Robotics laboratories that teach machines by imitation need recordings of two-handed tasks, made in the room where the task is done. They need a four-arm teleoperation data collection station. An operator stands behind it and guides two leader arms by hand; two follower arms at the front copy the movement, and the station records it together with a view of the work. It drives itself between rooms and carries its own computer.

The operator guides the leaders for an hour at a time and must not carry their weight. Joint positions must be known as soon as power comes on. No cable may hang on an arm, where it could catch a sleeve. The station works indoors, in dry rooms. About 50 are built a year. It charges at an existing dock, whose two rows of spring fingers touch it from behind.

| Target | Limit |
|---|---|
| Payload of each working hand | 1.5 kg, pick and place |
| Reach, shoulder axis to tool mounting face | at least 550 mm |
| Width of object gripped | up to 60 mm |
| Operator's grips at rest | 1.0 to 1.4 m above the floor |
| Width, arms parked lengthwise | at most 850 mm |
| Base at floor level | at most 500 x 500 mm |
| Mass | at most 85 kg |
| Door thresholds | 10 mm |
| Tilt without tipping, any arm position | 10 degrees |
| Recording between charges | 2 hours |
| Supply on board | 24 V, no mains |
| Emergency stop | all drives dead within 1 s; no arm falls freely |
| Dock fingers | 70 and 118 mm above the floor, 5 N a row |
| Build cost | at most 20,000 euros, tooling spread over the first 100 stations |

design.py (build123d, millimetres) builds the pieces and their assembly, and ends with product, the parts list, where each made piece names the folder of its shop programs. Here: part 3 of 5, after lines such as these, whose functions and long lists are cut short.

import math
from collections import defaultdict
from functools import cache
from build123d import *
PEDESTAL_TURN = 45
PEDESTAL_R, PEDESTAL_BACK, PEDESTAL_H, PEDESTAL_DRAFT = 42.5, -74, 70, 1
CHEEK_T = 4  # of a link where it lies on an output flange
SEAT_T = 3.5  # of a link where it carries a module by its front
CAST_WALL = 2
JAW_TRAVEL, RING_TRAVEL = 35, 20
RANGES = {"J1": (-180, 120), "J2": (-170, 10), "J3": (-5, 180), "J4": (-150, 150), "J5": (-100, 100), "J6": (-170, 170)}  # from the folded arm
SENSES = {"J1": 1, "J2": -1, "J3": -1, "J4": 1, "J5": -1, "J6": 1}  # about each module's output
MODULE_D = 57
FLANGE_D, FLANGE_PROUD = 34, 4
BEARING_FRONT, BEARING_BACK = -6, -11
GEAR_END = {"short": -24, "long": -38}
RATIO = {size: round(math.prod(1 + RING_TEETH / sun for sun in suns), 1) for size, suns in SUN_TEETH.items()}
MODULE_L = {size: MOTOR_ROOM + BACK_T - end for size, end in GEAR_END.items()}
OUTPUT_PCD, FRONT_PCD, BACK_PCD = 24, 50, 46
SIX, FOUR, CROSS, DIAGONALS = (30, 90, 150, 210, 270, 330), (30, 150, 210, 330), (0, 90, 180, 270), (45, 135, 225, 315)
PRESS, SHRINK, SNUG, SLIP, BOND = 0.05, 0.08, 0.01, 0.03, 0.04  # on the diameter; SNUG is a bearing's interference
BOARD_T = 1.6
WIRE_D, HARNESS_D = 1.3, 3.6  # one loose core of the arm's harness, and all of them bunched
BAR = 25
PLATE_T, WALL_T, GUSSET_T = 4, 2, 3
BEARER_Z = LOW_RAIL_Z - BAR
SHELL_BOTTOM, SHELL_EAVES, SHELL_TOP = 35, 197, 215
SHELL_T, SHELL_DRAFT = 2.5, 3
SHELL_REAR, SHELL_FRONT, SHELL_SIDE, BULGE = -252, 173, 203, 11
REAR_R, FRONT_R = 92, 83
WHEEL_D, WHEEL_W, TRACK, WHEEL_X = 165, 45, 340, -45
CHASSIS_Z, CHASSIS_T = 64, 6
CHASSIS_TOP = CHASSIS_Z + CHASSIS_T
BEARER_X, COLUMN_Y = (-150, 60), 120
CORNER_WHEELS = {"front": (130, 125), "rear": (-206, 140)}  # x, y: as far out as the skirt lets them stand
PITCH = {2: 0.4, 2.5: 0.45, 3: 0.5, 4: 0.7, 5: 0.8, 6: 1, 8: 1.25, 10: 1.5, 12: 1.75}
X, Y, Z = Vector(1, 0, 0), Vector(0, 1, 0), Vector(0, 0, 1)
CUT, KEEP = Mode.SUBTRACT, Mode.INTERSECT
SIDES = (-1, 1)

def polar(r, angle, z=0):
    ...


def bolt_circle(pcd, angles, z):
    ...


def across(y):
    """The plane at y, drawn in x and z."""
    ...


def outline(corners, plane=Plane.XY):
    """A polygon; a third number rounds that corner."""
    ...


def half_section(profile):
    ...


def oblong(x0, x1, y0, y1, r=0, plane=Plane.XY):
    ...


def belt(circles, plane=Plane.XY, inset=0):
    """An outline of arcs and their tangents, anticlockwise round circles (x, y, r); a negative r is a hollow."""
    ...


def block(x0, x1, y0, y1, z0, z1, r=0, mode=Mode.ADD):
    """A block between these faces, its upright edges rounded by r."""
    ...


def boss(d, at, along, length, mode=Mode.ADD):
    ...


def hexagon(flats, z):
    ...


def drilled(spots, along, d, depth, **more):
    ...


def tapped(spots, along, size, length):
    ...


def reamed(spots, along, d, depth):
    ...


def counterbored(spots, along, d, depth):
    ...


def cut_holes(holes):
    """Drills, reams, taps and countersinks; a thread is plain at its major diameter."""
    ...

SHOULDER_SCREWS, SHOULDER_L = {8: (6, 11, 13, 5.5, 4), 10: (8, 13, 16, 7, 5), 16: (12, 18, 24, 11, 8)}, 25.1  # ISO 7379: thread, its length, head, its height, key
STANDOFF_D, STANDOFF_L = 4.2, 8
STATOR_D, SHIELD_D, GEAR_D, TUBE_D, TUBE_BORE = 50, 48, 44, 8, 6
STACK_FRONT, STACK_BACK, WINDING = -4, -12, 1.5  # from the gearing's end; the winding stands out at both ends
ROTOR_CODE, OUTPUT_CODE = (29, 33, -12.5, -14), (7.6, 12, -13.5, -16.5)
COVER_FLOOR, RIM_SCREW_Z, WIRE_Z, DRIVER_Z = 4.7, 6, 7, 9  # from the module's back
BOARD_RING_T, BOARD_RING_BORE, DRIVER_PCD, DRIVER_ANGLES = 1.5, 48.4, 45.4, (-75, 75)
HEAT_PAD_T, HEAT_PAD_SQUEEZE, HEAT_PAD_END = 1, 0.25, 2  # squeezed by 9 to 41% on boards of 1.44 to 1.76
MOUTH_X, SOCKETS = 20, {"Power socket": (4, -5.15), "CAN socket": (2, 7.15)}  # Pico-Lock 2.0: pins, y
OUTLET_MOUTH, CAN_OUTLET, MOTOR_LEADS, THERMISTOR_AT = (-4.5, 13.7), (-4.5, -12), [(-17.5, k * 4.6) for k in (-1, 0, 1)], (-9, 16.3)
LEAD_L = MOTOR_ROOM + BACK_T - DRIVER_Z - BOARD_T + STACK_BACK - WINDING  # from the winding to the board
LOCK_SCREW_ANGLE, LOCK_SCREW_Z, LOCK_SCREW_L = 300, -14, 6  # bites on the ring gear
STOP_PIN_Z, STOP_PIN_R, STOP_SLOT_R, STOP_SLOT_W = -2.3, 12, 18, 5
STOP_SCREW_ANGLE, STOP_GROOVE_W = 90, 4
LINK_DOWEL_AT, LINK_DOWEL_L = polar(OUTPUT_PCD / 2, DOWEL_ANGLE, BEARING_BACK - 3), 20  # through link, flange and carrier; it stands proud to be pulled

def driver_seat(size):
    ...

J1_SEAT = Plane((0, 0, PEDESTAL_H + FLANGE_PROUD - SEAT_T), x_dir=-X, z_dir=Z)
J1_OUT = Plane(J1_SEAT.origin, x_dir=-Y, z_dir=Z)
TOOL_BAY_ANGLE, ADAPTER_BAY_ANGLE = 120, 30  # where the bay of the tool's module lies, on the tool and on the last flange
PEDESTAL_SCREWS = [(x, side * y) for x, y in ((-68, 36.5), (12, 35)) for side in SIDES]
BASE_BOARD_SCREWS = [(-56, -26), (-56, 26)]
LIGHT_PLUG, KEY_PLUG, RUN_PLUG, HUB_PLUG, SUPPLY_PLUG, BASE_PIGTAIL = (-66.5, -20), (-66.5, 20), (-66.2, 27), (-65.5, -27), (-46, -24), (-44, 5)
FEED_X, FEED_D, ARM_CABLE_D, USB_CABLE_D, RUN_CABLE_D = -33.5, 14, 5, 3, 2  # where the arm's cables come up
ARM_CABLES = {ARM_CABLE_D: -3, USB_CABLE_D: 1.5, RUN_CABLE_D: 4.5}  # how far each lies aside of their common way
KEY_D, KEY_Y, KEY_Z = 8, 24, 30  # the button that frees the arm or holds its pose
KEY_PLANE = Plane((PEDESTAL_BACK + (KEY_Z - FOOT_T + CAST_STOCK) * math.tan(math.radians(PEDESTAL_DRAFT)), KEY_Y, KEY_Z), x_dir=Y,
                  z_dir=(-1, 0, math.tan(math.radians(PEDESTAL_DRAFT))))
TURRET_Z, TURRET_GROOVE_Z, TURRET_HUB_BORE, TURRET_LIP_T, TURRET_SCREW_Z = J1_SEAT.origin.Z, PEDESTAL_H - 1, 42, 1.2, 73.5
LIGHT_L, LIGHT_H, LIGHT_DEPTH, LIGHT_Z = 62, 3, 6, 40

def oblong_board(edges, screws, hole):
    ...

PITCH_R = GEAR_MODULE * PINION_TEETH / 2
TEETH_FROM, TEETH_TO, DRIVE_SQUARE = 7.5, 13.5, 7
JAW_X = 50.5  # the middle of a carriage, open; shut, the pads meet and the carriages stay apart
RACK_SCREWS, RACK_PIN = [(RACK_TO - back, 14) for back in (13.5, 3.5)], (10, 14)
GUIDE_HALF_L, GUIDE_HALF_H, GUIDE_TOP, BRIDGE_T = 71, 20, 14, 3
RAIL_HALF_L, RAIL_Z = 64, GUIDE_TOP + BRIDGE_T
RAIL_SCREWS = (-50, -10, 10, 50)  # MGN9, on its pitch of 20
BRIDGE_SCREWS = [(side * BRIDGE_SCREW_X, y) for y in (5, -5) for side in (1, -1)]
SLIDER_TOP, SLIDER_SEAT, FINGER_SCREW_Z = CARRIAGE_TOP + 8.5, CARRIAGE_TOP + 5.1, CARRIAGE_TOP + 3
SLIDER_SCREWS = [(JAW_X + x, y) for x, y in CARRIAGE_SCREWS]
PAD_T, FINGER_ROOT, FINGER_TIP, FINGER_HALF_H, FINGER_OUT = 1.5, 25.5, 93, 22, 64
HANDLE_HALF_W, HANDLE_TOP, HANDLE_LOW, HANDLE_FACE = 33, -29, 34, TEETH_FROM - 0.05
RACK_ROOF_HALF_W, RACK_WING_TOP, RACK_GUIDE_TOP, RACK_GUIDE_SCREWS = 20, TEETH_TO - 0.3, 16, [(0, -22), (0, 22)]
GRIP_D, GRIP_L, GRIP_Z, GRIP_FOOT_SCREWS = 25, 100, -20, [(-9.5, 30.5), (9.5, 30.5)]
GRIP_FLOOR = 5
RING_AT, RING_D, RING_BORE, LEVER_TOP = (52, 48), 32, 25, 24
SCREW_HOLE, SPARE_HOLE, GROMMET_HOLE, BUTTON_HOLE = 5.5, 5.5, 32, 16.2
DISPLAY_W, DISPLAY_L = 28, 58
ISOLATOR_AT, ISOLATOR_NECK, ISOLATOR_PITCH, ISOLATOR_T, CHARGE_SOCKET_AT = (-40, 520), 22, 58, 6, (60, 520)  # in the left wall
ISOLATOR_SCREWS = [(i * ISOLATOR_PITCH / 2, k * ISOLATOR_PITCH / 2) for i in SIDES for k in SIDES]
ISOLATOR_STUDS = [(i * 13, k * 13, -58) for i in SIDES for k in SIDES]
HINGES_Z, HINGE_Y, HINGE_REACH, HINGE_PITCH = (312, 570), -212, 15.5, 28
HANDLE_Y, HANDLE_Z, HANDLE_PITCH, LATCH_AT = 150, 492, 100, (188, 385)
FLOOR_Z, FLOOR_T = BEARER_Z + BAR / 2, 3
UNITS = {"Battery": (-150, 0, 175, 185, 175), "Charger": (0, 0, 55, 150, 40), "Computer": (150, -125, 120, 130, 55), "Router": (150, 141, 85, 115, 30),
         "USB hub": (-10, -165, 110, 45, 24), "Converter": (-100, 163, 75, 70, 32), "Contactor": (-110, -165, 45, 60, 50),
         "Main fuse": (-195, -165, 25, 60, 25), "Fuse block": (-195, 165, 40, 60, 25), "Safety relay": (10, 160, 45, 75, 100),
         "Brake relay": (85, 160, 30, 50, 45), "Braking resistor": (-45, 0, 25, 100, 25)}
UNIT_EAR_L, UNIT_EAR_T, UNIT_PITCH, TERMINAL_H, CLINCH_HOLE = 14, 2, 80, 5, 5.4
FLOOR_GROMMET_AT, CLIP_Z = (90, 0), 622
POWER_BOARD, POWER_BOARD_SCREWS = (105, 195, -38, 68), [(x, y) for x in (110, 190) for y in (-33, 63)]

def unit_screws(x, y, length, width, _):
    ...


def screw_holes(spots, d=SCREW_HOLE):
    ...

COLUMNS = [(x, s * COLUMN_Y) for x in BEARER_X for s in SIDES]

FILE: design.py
@cache
def make_cable_clip():
    """Sticks on at z = 0 and grips an arm's three cables, which run along x"""
    with BuildPart() as clip:
        block(-10, 10, -9, 9, 0, 1.5, 2)
        block(-10, 10, -7, 7, 0, 7)
        for d, aside in ARM_CABLES.items():
            boss(d, (-10, aside, 4), X, 20, CUT)
            block(-10, 10, aside - d / 4, aside + d / 4, 4, 7, mode=CUT)
    return clip.part


@cache
def make_clinch_nut():
    with BuildPart() as nut:
        revolve(half_section([(2, -0.9), (CLINCH_HOLE / 2, -0.9), (CLINCH_HOLE / 2, 0), (3.95, 0), (3.95, 2), (2, 2)]))
    return nut.part


@cache
def make_button(height, poles=(0,)):
    """A 16 mm panel button whose cap stands so high, with two tabs for each pole."""
    with BuildPart() as button:
        revolve(half_section([(0, height), (6.5 + height / 5, height, 0.6), (6.5 + height / 5, 1.5), (9.5, 1.5, 0.8), (9.5, 0), (8, 0), (8, -14), (7, -14), (7, -26), (0, -26)]))
        for side in SIDES:
            for y in poles:
                block(side * 3, side * 3.5, y - 1.4, y + 1.4, -32, -26)
    return button.part


@cache
def make_isolator_body():
    """z = 0 is the wall's outer face"""
    with BuildPart() as body:
        block(-36, 36, -36, 36, -WALL_T - ISOLATOR_T, -WALL_T, 6)
        revolve(half_section([(0, -46), (28, -46, 2), (28, -WALL_T), (ISOLATOR_NECK / 2, -WALL_T), (ISOLATOR_NECK / 2, 1, 0.5), (0, 1)]))
        boss(10 + 2 * SLIP, (0, 0, -20), Z, 21, CUT)
        for stud in ISOLATOR_STUDS:
            boss(8, stud, Z, 14)
        cut_holes(drilled(ISOLATOR_SCREWS, -Z, SCREW_HOLE, WALL_T + ISOLATOR_T))
    return body.part


@cache
def make_isolator_knob():
    """Upright is on"""
    with BuildPart() as knob:
        revolve(half_section([(0, -19.9), (5, -19.9), (5, 1.05), (22, 1.05), (22, 6, 1), (0, 6)]))
        block(-5, 5, -21, 21, 6, 22, 3)
    return knob.part


@cache
def make_charge_socket():
    """A keyed 16 mm round socket with two sleeves"""
    with BuildPart() as inlet:
        revolve(half_section([(0, -2), (6.2, -2), (6.2, 7), (8, 7, 0.5), (8, 1.5), (9.5, 1.5, 0.5), (9.5, 0), (8, 0), (8, -9), (0, -9)]))
        for side in SIDES:
            boss(3, (side * 3, 0, -9), -Z, 6)
            boss(2, (side * 3, 0, -2), -Z, 6, CUT)
    return inlet.part


@cache
def make_display():
    w, length = DISPLAY_W / 2 - 0.1, DISPLAY_L / 2 - 0.1
    with BuildPart() as display:
        block(-w - 1.6, w + 1.6, -length - 1.6, length + 1.6, 0, 2.5, 1)
        block(-w, w, -length, length, -15, 0)
        for side in SIDES:
            block(-7, 7, side * (length - 2.4), side * (length - 1), -15, -0.5, mode=CUT)
            extrude(outline([(side * length, -PLATE_T), (side * (length + 0.5), -PLATE_T), (side * length, -9)], Plane.YZ), 4, both=True)
        block(-6, 6, -20, 20, 1.5, 3, mode=CUT)
    return display.part


@cache
def make_display_glass():
    with BuildPart() as glass:
        block(-6, 6, -20, 20, 1.5, 2.4)
    return glass.part


@cache
def make_antenna():
    """Its bulkhead socket lies along z, the paddle points along y."""
    with BuildPart() as antenna:
        boss(6, (0, 0, 0), -Z, 9)
        boss(11, (0, 0, 0), Z, 36)
        loft([oblong(-w, w, -t, t, 1.5, Plane((0, y, 36), x_dir=X, z_dir=Y)) for y, w, t in ((-6, 6.5, 5), (45, 6.5, 4), (158, 4, 2))], ruled=True)
    return antenna.part


HINGE_L, HINGE_T, HINGE_PIN_X = 50, 4, -8


@cache
def make_hinge_leaf(on_door):
    """The pin is the z axis; the post's and the door's faces lie toward +x."""
    side, face = (1, -HINGE_PIN_X - WALL_T) if on_door else (-1, -HINGE_PIN_X)
    with BuildPart() as leaf:
        block(face - HINGE_T - 2 * on_door, face, side * 5.3, side * 24, -HINGE_L / 2, HINGE_L / 2)
        for z in (-15, 5) if on_door else (-25, -5, 15):
            boss(9.6, (0, 0, z + 0.05), Z, 9.9)
            block(0, face - 1, 0, side * 8, z + 0.05, z + 9.95)
        boss(4.1 if on_door else 4, (0, 0, -HINGE_L / 2), Z, HINGE_L, CUT if on_door else Mode.ADD)
        cut_holes(counterbored([(face, side * HINGE_REACH, s * HINGE_PITCH / 2) for s in SIDES], -X, 5 if on_door else 5.5, 6))
    return leaf.part


@cache
def make_door_handle():
    half = [(0, 59), (34, 59, 4), (46, 47, 4)], [(0, 42), (30, 44, 2), (37, 37, 2)]
    mirrored = lambda run: [(c[0], -c[1], *c[2:]) for c in run[::-1]]
    with BuildPart() as handle:
        extrude(outline(half[0] + mirrored(half[0]) + (half[1] + mirrored(half[1]))[::-1], Plane.XZ), 9, both=True)
        cut_holes(counterbored([(0, 0, s * HANDLE_PITCH / 2) for s in SIDES], X, 5, 10))
    return handle.part


@cache
def make_latch_body():
    with BuildPart() as body:
        revolve(half_section([(3.03, 3), (9, 3, 1), (9, 0), (5, 0), (5, -27.2), (3.03, -27.2)]))
    return body.part


LATCH_TONGUE = -WALL_T - BAR - 0.3


@cache
def make_latch_knob():
    with BuildPart() as knob:
        block(-5, 5, -13, 13, 3.05, 15, 2)
        boss(6, (0, 0, 4), -Z, 4 - LATCH_TONGUE)
        block(-2, 2, -2, 2, LATCH_TONGUE - 2.5, LATCH_TONGUE)
        boss(3, (0, 0, LATCH_TONGUE - 3), Z, 10, CUT)
    return knob.part


@cache
def make_latch_tongue():
    """Lies behind the post"""
    with BuildPart() as tongue:
        block(-5, 34, -5, 5, LATCH_TONGUE - 3, LATCH_TONGUE, 2)
        block(-2.03, 2.03, -2.03, 2.03, LATCH_TONGUE - 3, LATCH_TONGUE, mode=CUT)
    return tongue.part


CAMERA_X, CAMERA_Z, CAMERA_SCREWS = 72, -14, [(-14, -14), (14, -14)]  # from the mast's top
CAMERA_BRACKET_SCREW_Z, CAMERA_BRACKET_SPARES = -14, [(9, -6), (9, -18)]
TONGUE_X, TONGUE_HALF_W, TONGUE_TOP, TONGUE_SCREW, CAMERA_ARM_HALF_W = 44, 6, -3, (49, -14), 13
TONGUE_HOLE = drilled([(TONGUE_SCREW[0], -CAMERA_ARM_HALF_W, TONGUE_SCREW[1])], Y, 4.3, 2 * CAMERA_ARM_HALF_W)


@cache
def make_camera_bracket():
    r = BAR / 2
    with BuildPart() as bracket:
        block(-r, r + 4, -r - 4, r + 4, -24, 4, 1.5)
        block(r, 54, -CAMERA_ARM_HALF_W, CAMERA_ARM_HALF_W, -20, 4, 2)
        block(TONGUE_X, 54, -10, 10, -27, 0, 2)
        block(TONGUE_X, CAMERA_X, -TONGUE_HALF_W, TONGUE_HALF_W, -30, TONGUE_TOP, mode=CUT)
        block(-r - 1, r + 0.1, -r, r, -30, 0, mode=CUT)
        block(r + 6, 41, -10, 10, -30, 1, 2, CUT)
        cut_holes(drilled([(0, -r - 4, CAMERA_BRACKET_SCREW_Z)], Y, 5.5, BAR + 9) + drilled([(x, -r - 4, z) for x, z in CAMERA_BRACKET_SPARES], Y, 4, BAR + 9) + TONGUE_HOLE)
    return bracket.part


@cache
def make_camera_holder():
    """Its tongue is bolted into the bracket's slot."""
    with BuildPart() as holder:
        block(TONGUE_X, CAMERA_X, -TONGUE_HALF_W, TONGUE_HALF_W, -22, TONGUE_TOP)
        block(CAMERA_X - 4, CAMERA_X, -17, 17, CAMERA_Z - 17, CAMERA_Z + 17)
        cut_holes(drilled([(CAMERA_X, y, CAMERA_Z + z) for y, z in CAMERA_SCREWS], -X, 3.4, 4) + TONGUE_HOLE)
    return holder.part


@cache
def make_camera():
    """Looks along z."""
    with BuildPart() as camera:
        block(-17, 17, -17, 17, 0, 9, 2)
        revolve(half_section([(0, 9), (10, 9), (10, 24), (13.5, 26), (13.5, 33, 1), (10, 33), (9, 31), (0, 31)]))
        cut_holes(counterbored([(*p, 0) for p in CAMERA_SCREWS], Z, 3, 6))
    return camera.part


@cache
def make_unit(length, width, height):
    """A bought electric unit in its case, with an ear for M4 on each side and two terminals on top; its other sockets are left off"""
    with BuildPart() as unit:
        block(-length / 2, length / 2, -width / 2, width / 2, 0, height, 4)
        chamfer(unit.edges().group_by(Axis.Z)[-1], 1.5)
        for side in SIDES:
            boss(9, (0, side * (width / 2 - 12), height), Z, TERMINAL_H)
        block(5 - length / 2, length / 2 - 5, -width / 2 - UNIT_EAR_L, width / 2 + UNIT_EAR_L, 0, UNIT_EAR_T, 3)
        cut_holes(drilled([(*p, 0) for p in unit_screws(0, 0, length, width, height)], Z, 4.5, UNIT_EAR_T))
    return unit.part


@cache
def make_power_board():
    return oblong_board(POWER_BOARD, POWER_BOARD_SCREWS, 3.2)

# ---------------------------------------------------------------- Base

SHELL_LEAN = math.tan(math.radians(SHELL_DRAFT))
# Sections of the shell: height, how far the wheel arch bulges, where it ends in front
SHELL_ROWS = [(SHELL_BOTTOM, BULGE, 15), (75, BULGE, 13), (115, BULGE, 4), (131, 8.5, -5), (147, 3.5, -20), (163, 1, -29)]
EAVES_R, ARCH_R = 19, 40
SCAN_PLANE, SCAN_H = Plane((93, 0, 178), x_dir=Y, z_dir=(-1, 0, SHELL_LEAN)), 20  # where the scanner's slot begins
SHELL_SCREW_Z, REAR_SCREW_Y, REAR_SCREW_Z, SIDE_SCREWS_X = 43, 85, 176, (-122, 80)
CONTACTS_Z, CONTACT_L, CONTACT_PITCH = (70, 118), 94, 60
HATCH_HALF_W, HATCH_TOP, HATCH_R, HATCH_GAP = 108, 192, 10, 0.8
COLUMN_D, COLUMN_L, ROOF_HOLE = 20, BEARER_Z - BAR / 2 - CHASSIS_TOP, 25
SKIRT_LOW, SKIRT_HIGH, SKIRT_T = 20, 50, 2  # it clears a door threshold of 13
SKIRT_INSET = SHELL_T + (SKIRT_HIGH - SHELL_BOTTOM) * SHELL_LEAN + 0.1
BUMPER_FROM, BUMPER_HIGH, BUMPER_T, BUMPER_GAP, BUMPER_CORNER = 98, 88, 3, 3, 24


def shell_plan(bulge=BULGE, arch=SHELL_ROWS[0][2]):
    right = [(SHELL_REAR + REAR_R, REAR_R - SHELL_SIDE - bulge, REAR_R), (arch, ARCH_R - SHELL_SIDE - bulge, ARCH_R),
             (arch + 46, -SHELL_SIDE - ARCH_R, -ARCH_R), (SHELL_FRONT - FRONT_R, FRONT_R - SHELL_SIDE, FRONT_R)]
    return right + [(x, -y, r) for x, y, r in right[::-1]]


def shell_inset(z):
    return (z - SHELL_BOTTOM) * SHELL_LEAN


def shell_section(z, bulge, arch, inset):
    return belt(shell_plan(bulge, arch), Plane.XY.offset(z), shell_inset(z) + inset)


@cache
def shell_body(wall):
    with BuildPart() as body:
        sections, r = [shell_section(*row, wall) for row in SHELL_ROWS], EAVES_R - wall
        turn = math.degrees(math.asin((SHELL_TOP - SHELL_EAVES - wall) / r))
        eaves = [shell_section(SHELL_EAVES + p.Y, *SHELL_ROWS[-1][1:], EAVES_R - p.X) for p in (polar(r, k * turn / 3) for k in range(4))]
        for run in (sections[:3], sections[2:], [sections[-1], eaves[0]], eaves):
            loft(run)
    return body.part


def shell_screws():
    """Where each screw's head lies in the shell's face, and the way it points."""
    low = shell_inset(SHELL_SCREW_Z)
    rear = [(Vector(SHELL_REAR + shell_inset(z), s * REAR_SCREW_Y, z), X) for z in (SHELL_SCREW_Z, REAR_SCREW_Z) for s in SIDES]
    return rear + [(Vector(x, s * (SHELL_SIDE + bulge - low), SHELL_SCREW_Z), -s * Y) for s in SIDES for x, bulge in zip(SIDE_SCREWS_X, (BULGE, 0))]


def contact_plane(z):
    return Plane((SHELL_REAR + shell_inset(z), 0, z), x_dir=Y, z_dir=(-1, 0, SHELL_LEAN))


def sunk_in_shell(screws):
    return [h for at, way in screws for h in drilled([at - way * 0.6], way, 3.4, 4.5, countersink=7.92)]


SHELL_HOLES = sunk_in_shell(shell_screws()[4:]) + drilled([(*p, SHELL_TOP) for p in [*COLUMNS, FLOOR_GROMMET_AT]], -Z, ROOF_HOLE, 4)
HATCH_HOLES, HATCH_PLANE = sunk_in_shell(shell_screws()[:4]), contact_plane(0).offset(-SHELL_T)
OPENING_PLANE = Plane(contact_plane(HATCH_TOP).origin, x_dir=Y, z_dir=(1, 0, SHELL_LEAN)).offset(3.5)
HATCH_CUTS = [(x * CONTACT_PITCH / 2, -z / math.cos(math.radians(SHELL_DRAFT)), 4.5) for z in CONTACTS_Z for x in (-1, 0, 1)]
SKIRT_HOLES = [h for at, way in shell_screws() if at.Z < SKIRT_HIGH for h in drilled([at + way * (SKIRT_INSET - shell_inset(at.Z))], way, 4, 3)]


def hatch_outline():
    half, top = HATCH_HALF_W - HATCH_GAP, HATCH_GAP - HATCH_TOP
    return outline([(-half, top, HATCH_R), (half, top, HATCH_R), (half, -SHELL_BOTTOM), (-half, -SHELL_BOTTOM)])


@cache
def make_rear_hatch():
    with BuildPart() as hatch:
        with BuildSketch(HATCH_PLANE):
            add(hatch_outline())
            for u, v, d in HATCH_CUTS:
                with Locations((u, v)):
                    Circle(d / 2, mode=CUT)
        extrude(amount=SHELL_T, dir=HATCH_PLANE.z_dir)
        cut_holes(HATCH_HOLES)
    return hatch.part


@cache
def make_base_shell():
    with BuildPart() as shell:
        add(shell_body(0))
        add(shell_body(SHELL_T), mode=CUT)
        extrude(oblong(-250, 250, -SCAN_H / 2, SCAN_H / 2, plane=SCAN_PLANE), 100, dir=-SCAN_PLANE.z_dir, mode=CUT)
        extrude(oblong(-HATCH_HALF_W, HATCH_HALF_W, -HATCH_TOP, 0, HATCH_R, OPENING_PLANE), 30, dir=-OPENING_PLANE.z_dir, mode=CUT)
        cut_holes(SHELL_HOLES)
    return shell.part


@cache
def make_skirt():
    with BuildPart() as skirt:
        with BuildSketch(Plane.XY.offset(SKIRT_LOW)):
            add(belt(shell_plan(), inset=SKIRT_INSET))
            add(belt(shell_plan(), inset=SKIRT_INSET + SKIRT_T), mode=CUT)
            with Locations((SHELL_FRONT, 0)):
                Rectangle(30, 2, mode=CUT)  # where the strip's ends meet and the bumper's lead comes in
        extrude(amount=SKIRT_HIGH - SKIRT_LOW)
        cut_holes(SKIRT_HOLES)
    return skirt.part


def nose(z, proud):
    """The shell's front, so far proud of its lower rim."""
    return outline([(0, -SHELL_SIDE - proud), *[(SHELL_FRONT + proud, s * (SHELL_SIDE + proud), FRONT_R + proud) for s in SIDES], (0, SHELL_SIDE + proud)], Plane.XY.offset(z))


def bumper_side(rim):
    return outline([(BUMPER_FROM - rim, SHELL_BOTTOM), (250, SHELL_BOTTOM), (250, BUMPER_HIGH + rim), (BUMPER_FROM - rim, BUMPER_HIGH + rim, BUMPER_CORNER + rim)], Plane.XZ)


@cache
def make_bumper():
    with BuildPart() as bumper:
        extrude(nose(0, BUMPER_GAP + BUMPER_T), 100, dir=Z)
        extrude(nose(0, BUMPER_GAP), 100, dir=Z, mode=CUT)
        extrude(bumper_side(0), 250, both=True, mode=KEEP)
    return bumper.part


@cache
def make_bumper_switch():
    """A pressure-sensitive foam mat between shell and bumper."""
    with BuildPart() as mat:
        extrude(nose(0, BUMPER_GAP), 100, dir=Z)
        loft([nose(z, 0.01 - shell_inset(z)) for z in (0, 100)], ruled=True, mode=CUT)
        extrude(bumper_side(4), 250, both=True, mode=KEEP)
    return mat.part


@cache
def make_charging_contact():
    with BuildPart() as contact:
        with BuildSketch(Plane.XZ):
            with BuildLine():
                Polyline((-CONTACT_L / 2, 8), (-CONTACT_L / 2, 0), (CONTACT_L / 2, 0), (CONTACT_L / 2, 8))
                ThreePointArc((-CONTACT_L / 2, 8), (0, 14), (CONTACT_L / 2, 8))
            make_face()
        extrude(amount=7, both=True)
        cut_holes(counterbored([(s * CONTACT_PITCH / 2, 0, 0) for s in SIDES], Z, 4, 7))
    return contact.part


TAB_INSET, TAB_LOW, TAB_R = SKIRT_INSET + SKIRT_T, 34, 8
SIDE_TABS = [(-160, -136, SHELL_SIDE + BULGE - TAB_INSET), (73, 90, SHELL_SIDE - TAB_INSET)]  # from x, to x, outer face
REAR_TAB_X, TAB_HALF_W, TAB_TOE, CHASSIS_FRONT = SHELL_REAR + TAB_INSET, 12, (-114, 50), 152
WHEEL_WELL_Y = (TRACK - WHEEL_W) / 2 - 4
AXLE_D, AXLE_FLATS, CLAMP_L, CLAMP_W, CLAMP_H, CLAMP_GAP = 15, 12, 50, 22, 12, 1
CLAMP_SCREWS = [(i * 17, k * 6) for i in SIDES for k in SIDES]
# The station stands on four omni wheels that are fast on the chassis. Each drive wheel trails on a rocker, and a gas spring keeps it on the
# floor with 180 N over ramps and thresholds. The spring locks whenever the wheel's brake is on, so the parked station is rigid on all six wheels.
ROCKER_T, PIVOT_X, PIVOT_Z = 23, BEARER_X[1], 42
ROCKER_Y = COLUMN_Y + (ROCKER_T - COLUMN_D) / 2  # its inner face is in line with the front column's
ROCKER_RANGE = (-4, 7.5)  # degrees, the drive wheel rising by -7 to 13 mm; at each end a pad meets the chassis
ROCKER_WELL = (-105, 22, 106)  # from x, to x, inner edge
SPRING_FOOT, SPRING_HEAD = (-86, 100), (PIVOT_X, 195)  # x and z of its eyes on rocker and column
EYE_BORE, EYE_D, EYE_W, SPRING_D, SPRING_ROD_D, SPRING_NECK, SPRING_TUBE_L, SPRING_ROD_L = 8, 16, 12, 19, 8, 20, 90, 110
SPRING_L, SPRING_SEAT_Y, EYE_SHOULDER_L = math.dist(SPRING_FOOT, SPRING_HEAD), COLUMN_Y - COLUMN_D / 2, EYE_W + 0.1
PIVOT_D, PIVOT_BUSH_D, PIVOT_BUSH_L, PIVOT_FLANGE_T = 16, 18, 10, 1
PIVOT_BAR_W, PIVOT_BAR_H, PIVOT_BAR_Y = 20, 35, ROCKER_Y - SHOULDER_L / 2
PIVOT_BAR_SCREWS = [(PIVOT_X, side * y) for y in (84, 100) for side in SIDES]
OMNI_D, OMNI_W, OMNI_BORE, ROLLER_D, ROLLER_L, ROLLER_PIN_D = 70, 25, 10, 12, 27, 3
OMNI_HUB_L = 24.5  # leaves 0.6 of end play on the screw's shoulder
ROLLERS = [Plane(polar((OMNI_D - ROLLER_D) / 2, a, side * ROLLER_D / 2), x_dir=Z, z_dir=polar(1, a + 90)) for side, row in zip(SIDES, (DIAGONALS, CROSS)) for a in row]
BLOCK_L, BLOCK_T, BLOCK_LOW, BLOCK_SCREWS_X = 30, 20, 25, (-9, 9)
BLOCKS = [(x, side * (y - (SHOULDER_L + BLOCK_T) / 2)) for x, y in CORNER_WHEELS.values() for side in SIDES]
BLOCK_SCREWS = [(x + u, y) for x, y in BLOCKS for u in BLOCK_SCREWS_X]
OMNI_NOTCH = (25, OMNI_W / 2 + 2)  # from a corner wheel's middle to the chassis' edges, along and across
BASE_UNITS = {"Base battery": (-130, 0, 170, 114, 105), "Base controller": (57, 0, 66, 130, 35)}
STAY_T, STAY_SCREWS = 3, [(-222, 0), (-208, 0)]
SCANNER_X, SCANNER_Z, SCANNER_SCREWS = 125, 146, [(-15, -20), (15, 20)]
SCANNER_FOOT_H, MASK_HOLE = 15, 52.5
STAND_BACK, STAND_SCREWS = 94, [(112, -34), (112, 34)]


def chassis_edge():
    """The right half of the plate's outline, from the rear forward; the tabs' bends start on it."""
    rear, (a, b, wide), (c, d, narrow) = REAR_TAB_X + TAB_R + CHASSIS_T, *[(x0, x1, TAB_R + CHASSIS_T - y) for x0, x1, y in SIDE_TABS]
    well, (start, end, inner) = WHEEL_D / 2 + 5, ROCKER_WELL
    (front_x, front_y), (rear_x, rear_y) = [(x - math.copysign(OMNI_NOTCH[0], x), OMNI_NOTCH[1] - y) for x, y in CORNER_WHEELS.values()]
    return [(rear + 6, TAB_HALF_W - REAR_SCREW_Y), (rear, TAB_HALF_W - REAR_SCREW_Y), (rear, -TAB_HALF_W - REAR_SCREW_Y), (rear + 6, -TAB_HALF_W - REAR_SCREW_Y),
            (rear + 6, rear_y), (rear_x, rear_y), (rear_x, wide + 12), (a, wide + 12), (a, wide), (b, wide), (b, wide + 12), (WHEEL_X - well, -WHEEL_WELL_Y),
            (start, -WHEEL_WELL_Y), (start, -inner), (end, -inner), (end, -WHEEL_WELL_Y), (WHEEL_X + well, -WHEEL_WELL_Y),
            (c, narrow + 12), (c, narrow), (d, narrow), (d, narrow + 12), (front_x, -WHEEL_WELL_Y), (front_x, front_y), (CHASSIS_FRONT, front_y)]


CHASSIS_THREADS = [p for unit in BASE_UNITS.values() for p in unit_screws(*unit)] + [(x, s * REAR_SCREW_Y) for s in SIDES for x, _ in STAY_SCREWS] + STAND_SCREWS
CHASSIS_HOLES = (tapped([(*p, CHASSIS_TOP) for p in CHASSIS_THREADS], -Z, 4, CHASSIS_T + 2)
                 + [h for at, way in shell_screws() if at.Z < SKIRT_HIGH for h in tapped([at + way * (TAB_INSET - shell_inset(at.Z))], way, 3, CHASSIS_T + 1.5)])
CHASSIS_CUTS = screw_holes(PIVOT_BAR_SCREWS) + screw_holes(COLUMNS + BLOCK_SCREWS, 6.6)


@cache
def make_chassis():
    def tab(face, way, plane):
        inner, root = face - way * CHASSIS_T, face - way * (CHASSIS_T + TAB_R + 1)
        return outline([(root, CHASSIS_TOP), (face, CHASSIS_TOP, TAB_R + CHASSIS_T), (face, TAB_LOW), (inner, TAB_LOW), (inner, CHASSIS_Z, TAB_R), (root, CHASSIS_Z)], plane)

    with BuildPart() as chassis:
        extrude(outline(chassis_edge() + [(x, -y) for x, y in chassis_edge()[::-1]], Plane.XY.offset(CHASSIS_Z)), CHASSIS_T, dir=Z)
        for side in SIDES:
            extrude(tab(REAR_TAB_X, -1, across(side * REAR_SCREW_Y)), TAB_HALF_W, both=True)
            for x0, x1, face in SIDE_TABS:
                extrude(tab(side * face, side, Plane.YZ.offset(x0)), x1 - x0, dir=X)
            block(SIDE_TABS[0][1], TAB_TOE[0], side * SIDE_TABS[0][2], side * (SIDE_TABS[0][2] - CHASSIS_T), TAB_LOW, TAB_TOE[1])
        cut_holes(CHASSIS_HOLES + [h for x, y, d in CHASSIS_CUTS for h in drilled([(x, y, CHASSIS_Z)], Z, d, CHASSIS_T)])
    return chassis.part


def stay_x(z):
    return SHELL_REAR + shell_inset(z) + SHELL_T + 0.02


STAY_TOP, STAY_TOE = REAR_SCREW_Z + 10, -200


@cache
def make_shell_stay():
    low = CHASSIS_TOP + STAY_T
    with BuildPart() as stay:
        extrude(outline([(STAY_TOE, CHASSIS_TOP), (stay_x(CHASSIS_TOP), CHASSIS_TOP, 2 * STAY_T), (stay_x(STAY_TOP), STAY_TOP), (stay_x(STAY_TOP) + STAY_T, STAY_TOP),
                         (stay_x(low) + STAY_T, low, STAY_T), (STAY_TOE, low)], Plane.XZ), TAB_HALF_W, both=True)
        cut_holes(STAY_HOLES + drilled([(*p, CHASSIS_TOP) for p in STAY_SCREWS], Z, 4.5, 3))
    return stay.part


STAY_HOLES = tapped([(stay_x(REAR_SCREW_Z) - 0.2, 0, REAR_SCREW_Z)], X, 3, STAY_T + 1.5)
STAND_HEEL, STAND_TOE, STAND_NOSE, STAND_HALF_W, STAND_FOOT_HALF_W = 104, 122, 153, 28, 42


@cache
def make_scanner_stand():
    t = STAY_T
    with BuildPart() as stand:
        extrude(outline([(STAND_TOE, CHASSIS_TOP), (STAND_BACK, CHASSIS_TOP, 2 * t), (STAND_BACK, SCANNER_Z, 2 * t), (STAND_NOSE, SCANNER_Z), (STAND_NOSE, SCANNER_Z - t),
                         (STAND_BACK + t, SCANNER_Z - t, t), (STAND_BACK + t, CHASSIS_TOP + t, t), (STAND_TOE, CHASSIS_TOP + t)], Plane.XZ), STAND_HALF_W, both=True)
        block(STAND_HEEL, STAND_TOE, -STAND_FOOT_HALF_W, STAND_FOOT_HALF_W, CHASSIS_TOP, CHASSIS_TOP + t)
        cut_holes(drilled([(*p, CHASSIS_TOP) for p in STAND_SCREWS], Z, 4.5, 3) + drilled([(SCANNER_X + x, y, SCANNER_Z) for x, y in SCANNER_SCREWS], -Z, 3.4, 3))
    return stand.part


@cache
def make_scanner():
    with BuildPart() as scanner:
        block(-28, 28, -28, 28, 0, SCANNER_FOOT_H, 6)
        revolve(half_section([(0, SCANNER_FOOT_H), (26, SCANNER_FOOT_H), (25, 42, 2), (0, 42)]))
        cut_holes(counterbored([(*p, 0) for p in SCANNER_SCREWS], Z, 3, 7))
    return scanner.part


@cache
def make_scanner_mask():
    """The black floor of the scanner's slot."""
    with BuildPart() as mask:
        extrude(belt(shell_plan(), inset=shell_inset(SCAN_PLANE.origin.Z) + SHELL_T), SKIRT_T)
        block(SCAN_PLANE.origin.X, 250, -250, 250, 0, SKIRT_T, mode=KEEP)
        boss(MASK_HOLE, (SCANNER_X, 0, 0), Z, SKIRT_T, CUT)
    return mask.part


COLUMN_HOLES = tapped([(0, 0, 0)], Z, 6, 16) + tapped([(0, 0, COLUMN_L)], -Z, 6, 16)


@cache
def make_column():
    with BuildPart() as column:
        boss(COLUMN_D, (0, 0, 0), Z, COLUMN_L)
        cut_holes(COLUMN_HOLES)
    return column.part


def shoulder_thread(d, at, along):
    size, length, *_ = SHOULDER_SCREWS[d]
    return tapped([at], along, size, length + 1.6 * PITCH[size])


FRONT_COLUMN_HOLES = COLUMN_HOLES + shoulder_thread(EYE_BORE, (0, -COLUMN_D / 2, SPRING_HEAD[1] - CHASSIS_TOP), Y)


@cache
def make_front_column():
    """Hexagonal, so that the gas spring's screw seats on a flat."""
    with BuildPart() as column:
        extrude(hexagon(COLUMN_D, 0), COLUMN_L)
        cut_holes(FRONT_COLUMN_HOLES)
    return column.part


PIVOT_BAR_HOLES = (tapped([(*p, CHASSIS_Z) for p in PIVOT_BAR_SCREWS], -Z, 5, 10)
                   + [h for s in SIDES for h in shoulder_thread(PIVOT_D, (PIVOT_X, s * PIVOT_BAR_Y, PIVOT_Z), -s * Y)])


@cache
def make_pivot_bar():
    with BuildPart() as bar:
        block(PIVOT_X - PIVOT_BAR_W / 2, PIVOT_X + PIVOT_BAR_W / 2, -PIVOT_BAR_Y, PIVOT_BAR_Y, CHASSIS_Z - PIVOT_BAR_H, CHASSIS_Z)
        cut_holes(PIVOT_BAR_HOLES)
    return bar.part


ROCKER_TOP, AXLE_FLOOR, AXLE_GROOVE_W = (WHEEL_D - CLAMP_GAP) / 2, (WHEEL_D - AXLE_FLATS) / 2, AXLE_D + 0.1
ROCKER_HOLES = (reamed([(PIVOT_X, ROCKER_T / 2, PIVOT_Z)], -Y, PIVOT_BUSH_D, ROCKER_T + 1) + tapped([(SPRING_FOOT[0], ROCKER_T / 2, SPRING_FOOT[1])], -Y, 6, ROCKER_T + 2)
                + tapped([(WHEEL_X + x, y, ROCKER_TOP) for x, y in CLAMP_SCREWS], -Z, 4, 13.5))


def rocker_pad(angle, *reaches):
    """The corners of a pad that lies flat under the chassis when the rocker has swung so far."""
    return [tuple(Vector(PIVOT_X, PIVOT_Z) + Vector(reach, CHASSIS_Z - PIVOT_Z).rotate(Axis.Z, angle))[:2] for reach in reaches]


@cache
def rocker_blank():
    """The same on both sides; it lies about y = 0. The column's screw head stands in the hollow between its pads."""
    (x, z), horn, hollow, low = SPRING_FOOT, EYE_D / 2 + 1, PIVOT_Z + 14, PIVOT_Z - 16
    (knee, bump), (droop, toe) = rocker_pad(ROCKER_RANGE[1], -50, -20), rocker_pad(ROCKER_RANGE[0], 17, 28)
    edge = [(x - horn, z + horn, horn - 1), (x - horn, ROCKER_TOP - 12, 12), (PIVOT_X - 10, low, 30), (toe[0], low, 16), toe, droop, (PIVOT_X + 10, hollow, 8),
            (PIVOT_X - 12, hollow, 8), bump, (*knee, 8), (WHEEL_X + CLAMP_L / 2 + 2, ROCKER_TOP, 4), (x + horn, ROCKER_TOP, 6.5), (x + horn, z + horn, horn - 1)]
    with BuildPart() as blank:
        extrude(outline(edge, Plane.XZ), ROCKER_T / 2, both=True)
    return blank.part


@cache
def make_rocker():
    with BuildPart() as rocker:
        add(rocker_blank())
        block(WHEEL_X - AXLE_GROOVE_W / 2, WHEEL_X + AXLE_GROOVE_W / 2, -ROCKER_T, ROCKER_T, AXLE_FLOOR, ROCKER_TOP, mode=CUT)
        cut_holes(ROCKER_HOLES)
    return rocker.part


def spring_eye(z):
    boss(EYE_D, (0, -EYE_W / 2, z), Y, EYE_W)
    boss(EYE_BORE, (0, -EYE_W / 2, z), Y, EYE_W, CUT)


@cache
def make_spring_tube():
    """z runs from its eye down the gas spring, y toward the middle of the base."""
    with BuildPart() as tube:
        boss(EYE_W - 2, (0, 0, 0), Z, SPRING_NECK)
        revolve(half_section([(0, SPRING_NECK), (SPRING_D / 2, SPRING_NECK, 2), (SPRING_D / 2, SPRING_NECK + SPRING_TUBE_L, 1), (0, SPRING_NECK + SPRING_TUBE_L)]))
        boss(SPRING_ROD_D + 2 * SLIP, (0, 0, 2 * SPRING_NECK), Z, SPRING_TUBE_L, CUT)
        spring_eye(0)
    return tube.part


RELEASE_AT, RELEASE_D, RELEASE_L = Vector(0, 0, SPRING_L - 28), 22, 28


@cache
def make_spring_rod():
    """The solenoid in its head opens the piston's valve while it has current. The piston is left out"""
    with BuildPart() as rod:
        boss(SPRING_ROD_D, (0, 0, SPRING_L), -Z, SPRING_ROD_L)
        block(-EYE_D / 2, EYE_D / 2, 1 - EYE_W / 2, EYE_W / 2 - 1, RELEASE_AT.Z, SPRING_L)
        boss(RELEASE_D, RELEASE_AT + Y * RELEASE_L, -Y, RELEASE_L + EYE_W / 2 - 1)
        spring_eye(SPRING_L)
    return rod.part


@cache
def make_pivot_bush():
    """z = 0 is the underside of its flange."""
    bore, r = PIVOT_D / 2, (PIVOT_BUSH_D + PRESS) / 2
    with BuildPart() as bush:
        revolve(half_section([(bore, -PIVOT_BUSH_L), (r, -PIVOT_BUSH_L, 0.4), (r, 0), (12, 0), (12, PIVOT_FLANGE_T), (bore, PIVOT_FLANGE_T)]))
    return bush.part


CLAMP_HOLES = drilled([(*p, CLAMP_H) for p in CLAMP_SCREWS], -Z, 4.5, CLAMP_H + 0.5)
CLAMP_FLOOR = CLAMP_H - ROCKER_TOP + AXLE_FLOOR


@cache
def make_axle_clamp():
    """Squeezes an axle onto its rocker by its flats."""
    with BuildPart() as clamp:
        block(-CLAMP_L / 2, CLAMP_L / 2, -CLAMP_W / 2, CLAMP_W / 2, 0, CLAMP_H)
        block(-AXLE_GROOVE_W / 2, AXLE_GROOVE_W / 2, -CLAMP_W, CLAMP_W, CLAMP_FLOOR, CLAMP_H, mode=CUT)
        cut_holes(CLAMP_HOLES)
    return clamp.part


AXLE_REACH = TRACK / 2 - ROCKER_Y + CLAMP_W / 2 + 2


@cache
def make_wheel_axle():
    """Axle, stator and brake of a hub motor; z points outward."""
    with BuildPart() as axle:
        boss(AXLE_D, (0, 0, 18), -Z, 18 + AXLE_REACH)
        boss(104, (0, 0, -12), Z, 24)
        for side in SIDES:
            block(-10, 10, side * AXLE_FLATS / 2, side * 10, -90, -WHEEL_W / 2 - 3, mode=CUT)
    return axle.part


@cache
def make_wheel():
    w, r = WHEEL_W / 2, WHEEL_D / 2
    with BuildPart() as wheel:
        revolve(outline([(0, w - 2), (56, w - 2), (60, w), (r, w, 14), (r, -w, 14), (60, -w), (56, 2 - w), (AXLE_D / 2 + 0.03, 2 - w), (AXLE_D / 2 + 0.03, -12.1),
                         (52.5, -12.1), (52.5, 12.1), (AXLE_D / 2 + 0.03, 12.1), (AXLE_D / 2 + 0.03, 18.1), (0, 18.1)], Plane.XZ))
    return wheel.part


BLOCK_HOLES = tapped([(x, 0, CHASSIS_Z) for x in BLOCK_SCREWS_X], -Z, 6, 14) + tapped([(0, BLOCK_T / 2, OMNI_D / 2)], -Y, 8, BLOCK_T + 3)


@cache
def make_wheel_block():
    with BuildPart() as post:
        block(-BLOCK_L / 2, BLOCK_L / 2, -BLOCK_T / 2, BLOCK_T / 2, BLOCK_LOW, CHASSIS_Z)
        cut_holes(BLOCK_HOLES)
    return post.part


@cache
def make_omni_hub():
    """Two rows of four rollers let the wheel run sideways; it has no trail, so it always bears in the same place."""
    with BuildPart() as hub:
        boss(OMNI_D - 4, (0, 0, 1 - OMNI_W / 2), Z, OMNI_W - 2)
        boss(16, (0, 0, -OMNI_HUB_L / 2), Z, OMNI_HUB_L)
        boss(OMNI_BORE, (0, 0, -OMNI_HUB_L / 2), Z, OMNI_HUB_L, CUT)
        with Locations(ROLLERS):
            Box(ROLLER_D + 1, ROLLER_D + 1, ROLLER_L + 0.1, mode=CUT)
            Cylinder(ROLLER_PIN_D / 2, ROLLER_L + 0.1)
    return hub.part


@cache
def make_omni_roller():
    bore, half = ROLLER_PIN_D / 2 + SLIP, ROLLER_L / 2
    end = math.sqrt(OMNI_D ** 2 / 4 - half ** 2) - (OMNI_D - ROLLER_D) / 2
    with BuildPart() as roller:
        with BuildSketch(Plane.XZ):
            with BuildLine():
                Polyline((end, -half), (bore, -half), (bore, half), (end, half))
                ThreePointArc((end, -half), (ROLLER_D / 2, 0), (end, half))
            make_face()
        revolve()
    return roller.part


# ---------------------------------------------------------------- Assembly

places, bodies = defaultdict(list), defaultdict(list, frame=[])
joins, joints, couples, loops, stops, drives, tools, cables, wheels = ([] for _ in range(9))


def numbers(vector):
    return [round(v, 5) for v in vector]


class Link:
    """A body, and a frame on it in which its pieces are placed."""

    def __init__(self, body, frame=Location()):
        self.body, self.frame = body, frame

    def at(self, place=Location(), body=None):
        return Link(body or self.body, self.frame * (place.location if isinstance(place, Plane) else place))

    def point(self, p=(0, 0, 0)):
        return (self.frame * Pos(Vector(p))).position

    def way(self, direction):
        return self.point(direction) - self.point()

    def copy(self, piece, place=Location()):
        places[piece].append(self.at(place).frame)
        bodies[self.body].append(f"{piece}-{len(places[piece])}")
        return bodies[self.body][-1]

    def joint(self, name, moves, axis=Z, kind="hinge", **more):
        joints.append(dict(name=name, type=kind, on=self.body, moves=moves.body, at=numbers(self.point()), axis=numbers(self.way(axis)), **more))


class Bench:
    """The steps in which one group is put together."""

    def __init__(self, name):
        self.name, self.steps = name, []

    def step(self, names, way, travel=60):
        self.steps.append({"put": names, "from": numbers(way.normalized()), "travel": travel} if self.steps else {"put": names})
        return names

    def put(self, link, piece, place=Location(), way=Z, travel=60, **joined):
        name, = self.step([link.copy(piece, place)], link.way(way), travel)
        joins.extend([name, other, how] for how, other in joined.items())
        return name

    def take(self, group, way, travel=100):
        self.steps += [{"group": group.name, "steps": group.steps}, {"put": ["@" + group.name], "from": numbers(way.normalized()), "travel": travel}]

    def round_about(self, *moves):
        """The last step takes these moves, counted from its place outward."""
        self.steps[-1] = {"put": self.steps[-1]["put"], "path": [numbers(move) for move in moves]}

    def screws(self, link, piece, spots, head=Z, travel=50):
        return self.step([link.copy(piece, Plane(Vector(p), z_dir=head)) for p in spots], link.way(head), travel)


def cable(d, *legs, finish="black rubber", core=None):
    """A cable along these corners, each leg a link and points on it; it bends at a little over three diameters."""
    way = [(link.body, link.point(p)) for link, *points in legs for p in points]
    runs = [b[1] - a[1] for a, b in zip(way, way[1:])]
    through = [(way[0][0], way[0][1], runs[0])]
    for (body, corner), before, after in zip(way[1:], runs, runs[1:]):
        reach = min(3.2 * (core or d) * math.tan(math.radians(before.get_angle(after)) / 2), 0.49 * before.length, 0.49 * after.length)
        through += [(body, corner - before.normalized() * reach, before), (body, corner + after.normalized() * reach, after)][:1 + (reach > 0.2)]
    through.append((way[-1][0], way[-1][1], runs[-1]))
    cables.append({"d": d, "finish": finish, "through": [[body, numbers(p), numbers(run.normalized())] for body, p, run in through]})


def harness(*legs):
    """Four power cores and the twisted CAN pair lie loose side by side, and each bends by itself; they are drawn as one strand"""
    cable(HARNESS_D, *legs, core=WIRE_D)


def lead(d, a, b, z, finish="black rubber"):
    """A cable on the frame that runs upright from each end to this height."""
    cable(d, (Link("frame"), a, (*a[:2], z), (*b[:2], z), b), finish=finish)


def socket(unit, u, v):
    """A place on a unit's lid."""
    (x, y, *_, height), floor = (UNITS[unit], FLOOR_Z + FLOOR_T) if unit in UNITS else (BASE_UNITS[unit], CHASSIS_TOP)
    return x + u, y + v, floor + height


def terminal(unit, side):
    x, y, z = socket(unit, 0, side * ((UNITS | BASE_UNITS)[unit][3] / 2 - 12))
    return x, y, z + TERMINAL_H


RATINGS = {"long": dict(rated=12, peak=36, speed=180), "short": dict(rated=3, peak=7, speed=360)}  # from a motor of 0.38 and 1.15 N m
# The tools' drivers limit the current: a jaw presses with 55 N (78 N peak, within what its carriage bears), a finger ring with 17 N at most
GRIPPER_RATING, HANDLE_RATING = dict(rated=1, peak=1.4, speed=360), dict(rated=0.2, peak=0.3, speed=360)


def fit_sockets(bench, mouth, board):
    """mouth: on the board's face, midway between the outer corners of the two sockets; they open toward its x."""
    for piece, (_, y) in SOCKETS.items():
        bench.put(mouth, piece, Pos(0, y), travel=10, solder=board)


def build_module(arm, axis, size, seat, out, posed=0, travel=None, idler=False, rating=None, ears=(), barrel=None):
    """One joint, closed and tried on its own bench: seat is its output face on the carrying link, out the same face on the link that
    it turns. ears: the angles at which the rim screws are left for the carrying link. Gives the bench, the cover and the idler's inner ring."""
    gear, back, rear = GEAR_END[size], -MODULE_L[size], seat.way(-Z)
    name, sense, span = f"{arm} {axis}", SENSES.get(axis, 1), [end - posed for end in RANGES.get(axis, (0, travel))]
    spin = seat.at(body=f"{name} rotor")
    core, rotor, spindle, driver, title = *[Bench(f"{name} {group}") for group in ("module", "rotor", "shaft", "driver")], size.capitalize()
    housing = core.put(seat, barrel or f"{title} housing")
    outer, inner = core.step([seat.copy("Output bearing outer", Pos(0, 0, BEARING_BACK)), out.copy("Output bearing inner", Pos(0, 0, BEARING_BACK))], rear)
    flange = core.put(out, f"{title} flange", press=inner)
    if axis == "J5":
        core.put(out, "Stop pin", Plane((STOP_PIN_R, 0, STOP_PIN_Z), z_dir=X), X, 25, glue=flange)
    elif axis in ("J4", "J6"):
        core.screws(seat, "Stop screw", [polar(FRONT_PCD / 2, STOP_SCREW_ANGLE, -1.2)])
    ring, carrier, sun = core.step([seat.copy(f"{title} ring gear"), out.copy(f"{title} carrier", Pos(0, 0, BEARING_BACK)), spin.copy(f"{title} sun")], rear)
    lock = polar(1, LOCK_SCREW_ANGLE)
    core.screws(seat, "Lock screw", [lock * ((GEAR_D + SHRINK) / 2 + LOCK_SCREW_L) + Z * LOCK_SCREW_Z], lock, 12)
    shield = rotor.put(seat, "Bearing shield", Pos(0, 0, gear))
    race, cone = rotor.step([seat.copy("Rotor bearing outer", Pos(0, 0, gear - 8)), spin.copy("Rotor bearing inner", Pos(0, 0, gear - 8))], rear)
    shaft = spindle.put(spin, "Rotor shaft", Pos(0, 0, gear), -Z, press=cone)
    magnets = spindle.put(spin, "Motor rotor", Pos(0, 0, gear + STACK_BACK), Z, glue=shaft)
    spindle.put(spin, "Rotor encoder ring", Pos(0, 0, gear + ROTOR_CODE[3]), -Z, glue=shaft)
    rotor.take(spindle, rear, 30)
    core.take(rotor, rear, 60)
    stator = core.put(seat, "Motor stator", Pos(0, 0, gear), -Z, glue=housing)
    core.put(out, "Output encoder ring", Pos(0, 0, gear + OUTPUT_CODE[3]), -Z, glue=flange)
    joins.extend([a, b, "press"] for a, b in ((outer, housing), (ring, housing), (shield, housing), (race, shield)))  # outer rings with retaining compound
    joins.append([shaft, sun, "glue"])  # the flat drives; retaining compound takes up its play

    core.put(seat, "Board ring", Pos(0, 0, driver_seat(size) - BOARD_RING_T), -Z, 20, glue=housing)

    # The board goes in over the motor's leads, is screwed down, and they are soldered from behind. Then the outgoing harness's crimped
    # contacts come in through the flange, click into their plugs, and the cores are laid in the clamp; it is changed the same way
    face, onward = seat.at(Pos(0, 0, driver_seat(size) - BOARD_RING_T) * Rot(180, 0, 0)), axis in RANGES
    board = driver.put(face, "Driver board")
    fit_sockets(driver, face.at(Pos(MOUTH_X, 0, BOARD_T)), board)
    driver.put(face, "Power socket", Pos(*OUTLET_MOUTH, BOARD_T) * Rot(0, 0, 180), travel=10, solder=board)
    # The outgoing CAN pair turns back round the clamp, over the motor's leads, to its own socket; that end of it isn't drawn
    driver.put(face, "CAN socket", Pos(*CAN_OUTLET, BOARD_T) * Rot(0, 0, 180), travel=10, solder=board)
    if onward:
        core.put(out, f"{title} liner", press=flange)
        driver.put(face, "Harness clamp", Pos(0, 0, BOARD_T), travel=10, glue=board)
    core.take(driver, rear, 20)
    core.screws(face, "Pan screw M2x3", bolt_circle(DRIVER_PCD, DRIVER_ANGLES, BOARD_T), travel=15)
    cable(1, (face, (*THERMISTOR_AT, -LEAD_L), (*THERMISTOR_AT, 0)), finish="white rubber")
    lid, idler_ring = Bench(f"{name} cover"), None
    cover = lid.put(seat, "Rear cover" if onward else "Tool cover", Pos(0, 0, back))
    lid.put(seat, "Heat pad", Pos(0, 0, back + DRIVER_Z - HEAT_PAD_T), travel=10, glue=cover)
    if idler:
        seated, idler_ring = lid.step([seat.copy("Idler bearing outer", Pos(0, 0, back)), out.copy("Idler bearing inner", Pos(0, 0, back))], rear)
        joins.append([seated, cover, "press"])
    core.take(lid, rear, 20)
    for a in sorted({*DIAGONALS} - {*ears}):
        core.screws(seat, "Sunk screw M2.5x8", [polar(MODULE_D / 2 - 0.1, a, back + RIM_SCREW_Z)], polar(1, a), 12)

    seat.joint(name, out, Z * sense, range=span)
    seat.joint(spin.body, spin, Z * sense)
    couples.append(dict(follows=spin.body, drive=name, ratio=RATIO[size], between=[sun, carrier], unit=True))
    drives.append(dict(joint=name, by=[stator, magnets], brake=False, **(rating or RATINGS[size])))
    return core, cover, idler_ring


def seat_module(bench, arm, axis, size, seat, out, angles, screw="Sunk screw M3x8", grip=SEAT_T, **more):
    """A module goes in from behind and is screwed on by its front."""
    module, _, idler_ring = build_module(arm, axis, size, seat, out, **more)
    bench.take(module, seat.way(-Z), 80)
    bench.screws(seat, screw, bolt_circle(FRONT_PCD, angles, grip - FLANGE_PROUD))
    return idler_ring


def hang_module(bench, arm, axis, seat, out, screw, heads):
    """A short module goes onto a link's pilot and is screwed on by its rear cover, from the link's side."""
    module, cover, _ = build_module(arm, axis, "short", seat, out)
    bench.take(module, seat.way(Z), 40)
    bench.screws(seat, screw, heads, -Z, 30)
    return cover


def close_bay(bench, seat, piece, cover):
    bench.put(seat, piece, Pos(0, 0, -MODULE_L["short"]), X, 20, snap=cover)


def line_pilot(bench, out, piece):
    bush = bench.put(out, "Pilot bush", travel=20, press=piece)
    bench.put(out, "Pilot grommet", travel=20, press=bush)


def pin_and_screw(bench, out, piece, angles):
    bench.put(out, "Link dowel", Pos(LINK_DOWEL_AT), travel=30, press=piece)
    bench.screws(out, "Cap screw M3x20", bolt_circle(OUTPUT_PCD, angles, CHEEK_T))


def bolt_output(bench, out, piece, angles):
    line_pilot(bench, out, piece)
    pin_and_screw(bench, out, piece, angles)

def build_tool(name, seat, leader):
    """Gripper or handle, built on its own bench: a short module, a pinion and two racks. Gives the bench and the module's cover."""
    travel = RING_TRAVEL if leader else JAW_TRAVEL
    out = seat.at(body=f"{name} pinion")
    bench, cover, _ = build_module(name, "grip", "short", seat.at(Rot(0, 0, TOOL_BAY_ANGLE)), out, travel=math.degrees(travel / PITCH_R),
                                   rating=HANDLE_RATING if leader else GRIPPER_RATING, barrel="Handle housing" if leader else None)
    if leader:
        handle = Bench(f"{name} handle")
        body = handle.put(seat, "Handle plate")
        handle.put(seat, "Grip foot", way=-Z)
        handle.screws(seat, "Cap screw M3x8", [(*p, SEAT_T - FLANGE_PROUD) for p in GRIP_FOOT_SCREWS])
        handle.put(seat, "Grip", Plane((0, HANDLE_LOW, GRIP_Z), z_dir=Y), Y)
        handle.screws(seat, "Cap screw M5x10", [(0, HANDLE_LOW + GRIP_FLOOR, GRIP_Z)], Y, GRIP_L + 20)
        bench.take(handle, seat.way(Z), 50)
    else:
        body = bench.put(seat, "Gripper guide")
    bench.screws(seat, "Cap screw M3x8" if leader else "Sunk screw M3x8", bolt_circle(FRONT_PCD, FOUR, SEAT_T - FLANGE_PROUD))
    hub = bench.put(out, "Pinion hub")
    bench.put(out, "Link dowel", Pos(LINK_DOWEL_AT), press=hub)
    bench.screws(out, "Cap screw M3x20", bolt_circle(OUTPUT_PCD, FOUR, CHEEK_T))
    pinion = bench.put(out, "Pinion", glue=hub)  # the square drives; retaining compound takes up its play
    jaws = [seat.at(Rot(0, 0, turn), f"{name} {side} jaw") for side, turn in (("right", 0), ("left", 180))]
    racks = [bench.put(jaw, "Handle rack" if leader else "Rack") for jaw in jaws]
    for jaw, rack in zip(jaws, racks):
        jaw.at(Pos(0, 13, 10), seat.body).joint(jaw.body, jaw, -X, "slide", range=[0, travel])
        couples.append(dict(follows=jaw.body, drive=f"{name} grip", ratio=math.radians(PITCH_R), between=[rack, pinion]))
    if leader:
        guide = bench.put(seat, "Rack guide")
        bench.screws(seat, "Button screw M3x16", [(*p, RACK_GUIDE_TOP) for p in RACK_GUIDE_SCREWS])
        for jaw, rack, lever in zip(jaws, racks, ("Right ring lever", "Left ring lever")):
            pin = bench.put(jaw, "Dowel", Pos(*RACK_PIN, TEETH_FROM + 0.4), press=rack)
            bench.put(jaw, lever, Rot(0, 0, 180 * (jaw is jaws[1])))
            bench.screws(jaw, "Cap screw M3x12", [(*p, LEVER_TOP - 4) for p in RACK_SCREWS])
            stops.extend(dict(joint=jaw.body, at=end, between=[pin, guide]) for end in (0, travel))
        return bench, cover
    guide = Bench(f"{name} ball guide")
    guide.put(seat, "Rail bridge", Pos(0, 0, GUIDE_TOP))
    guide.put(seat, "Ball rail", Pos(0, 0, RAIL_Z))
    guide.screws(seat, "Cap screw M3x6", [(x, 0, RAIL_Z + 3) for x in RAIL_SCREWS])
    carriages = [guide.put(jaw, "Carriage", Pos(JAW_X, 0, RAIL_Z), X) for jaw in jaws]
    bench.take(guide, seat.way(Z), 40)
    ends = bench.screws(seat, "Cap screw M3x8", [(*p, RAIL_Z) for p in BRIDGE_SCREWS])
    pads = []
    for jaw in jaws:
        bench.put(jaw, "Finger slider")
        bench.screws(jaw, "Cap screw M3x8", [(*p, SLIDER_SEAT) for p in SLIDER_SCREWS])
        bench.screws(jaw, "Cap screw M3x25", [(*p, SLIDER_SEAT) for p in RACK_SCREWS])
        finger = Bench(f"{jaw.body} finger")
        wedge = finger.put(jaw, "Finger")
        pads.append(finger.put(jaw, "Finger pad", Plane((JAW_TRAVEL, 0, 0), x_dir=Z, z_dir=X), -X, glue=wedge))
        bench.take(finger, jaw.way(Z), 30)
        bench.screws(jaw, "Sunk screw M3x16", [(JAW_X, -FINGER_HALF_H, FINGER_SCREW_Z)], -Y)
    for jaw, carriage, end in zip(jaws, carriages, ends):
        stops.extend([dict(joint=jaw.body, at=0, between=[carriage, end]), dict(joint=jaw.body, at=travel, between=pads)])
    tools.append(dict(on=body, at=numbers(seat.point((0, 0, FINGER_TIP - 25))), payload_kg=1.5))
    return bench, cover


def build_pedestal(bench, name, foot, side):
    """foot: the pedestal's frame on its plate."""
    shoulder = foot.at(Rot(0, 0, side * PEDESTAL_TURN), f"{name} shoulder")
    pedestal, sole = Bench(f"{name} pedestal"), Bench(f"{name} foot")
    housing = pedestal.put(foot, "Pedestal")
    window = foot.at(Pos(PEDESTAL_BACK + 0.4, 0, LIGHT_Z - LIGHT_H / 2))
    strip = pedestal.put(window, "Light strip", way=-X, glue=housing)
    pedestal.put(window, "LED tape", way=-Z, glue=strip)
    cable(1.5, (foot, (*LIGHT_PLUG, 13)), (window, (LIGHT_DEPTH + 1, LIGHT_PLUG[1], 0)))
    key = foot.at(KEY_PLANE)
    pedestal.put(key, "Pose button", travel=20)
    pedestal.screws(key, "Pose button nut", [(0, 0, -CAST_WALL)], -Z, 15)
    cable(1.5, (foot, (*KEY_PLUG, 13), (*KEY_PLUG, 19), (-52, KEY_Y, 19), (-52, KEY_Y, KEY_Z)), (key, (0, 0, -12)))
    seat_module(pedestal, name, "J1", "long", foot.at(J1_SEAT), shoulder.at(J1_OUT), FOUR, "Cap screw M3x8", TURRET_GROOVE_Z - PEDESTAL_H + SEAT_T, posed=side * PEDESTAL_TURN)
    plate = sole.put(foot, "Foot plate")
    sole.put(foot, "Foot grommet", Pos(FEED_X, 0), -Z, snap=plate)
    for spot in BASE_BOARD_SCREWS:
        sole.put(foot, "Standoff", Pos(*spot), -Z, press=plate)
    sole.put(foot, "Pedestal board", Pos(0, 0, STANDOFF_L))
    sole.screws(foot, "Cap screw M3x6", [(*p, STANDOFF_L + BOARD_T) for p in BASE_BOARD_SCREWS])
    pedestal.take(sole, -Z)
    pedestal.screws(foot, "Sunk screw M4x12", PEDESTAL_SCREWS, -Z)
    bench.take(pedestal, Z)
    return shoulder
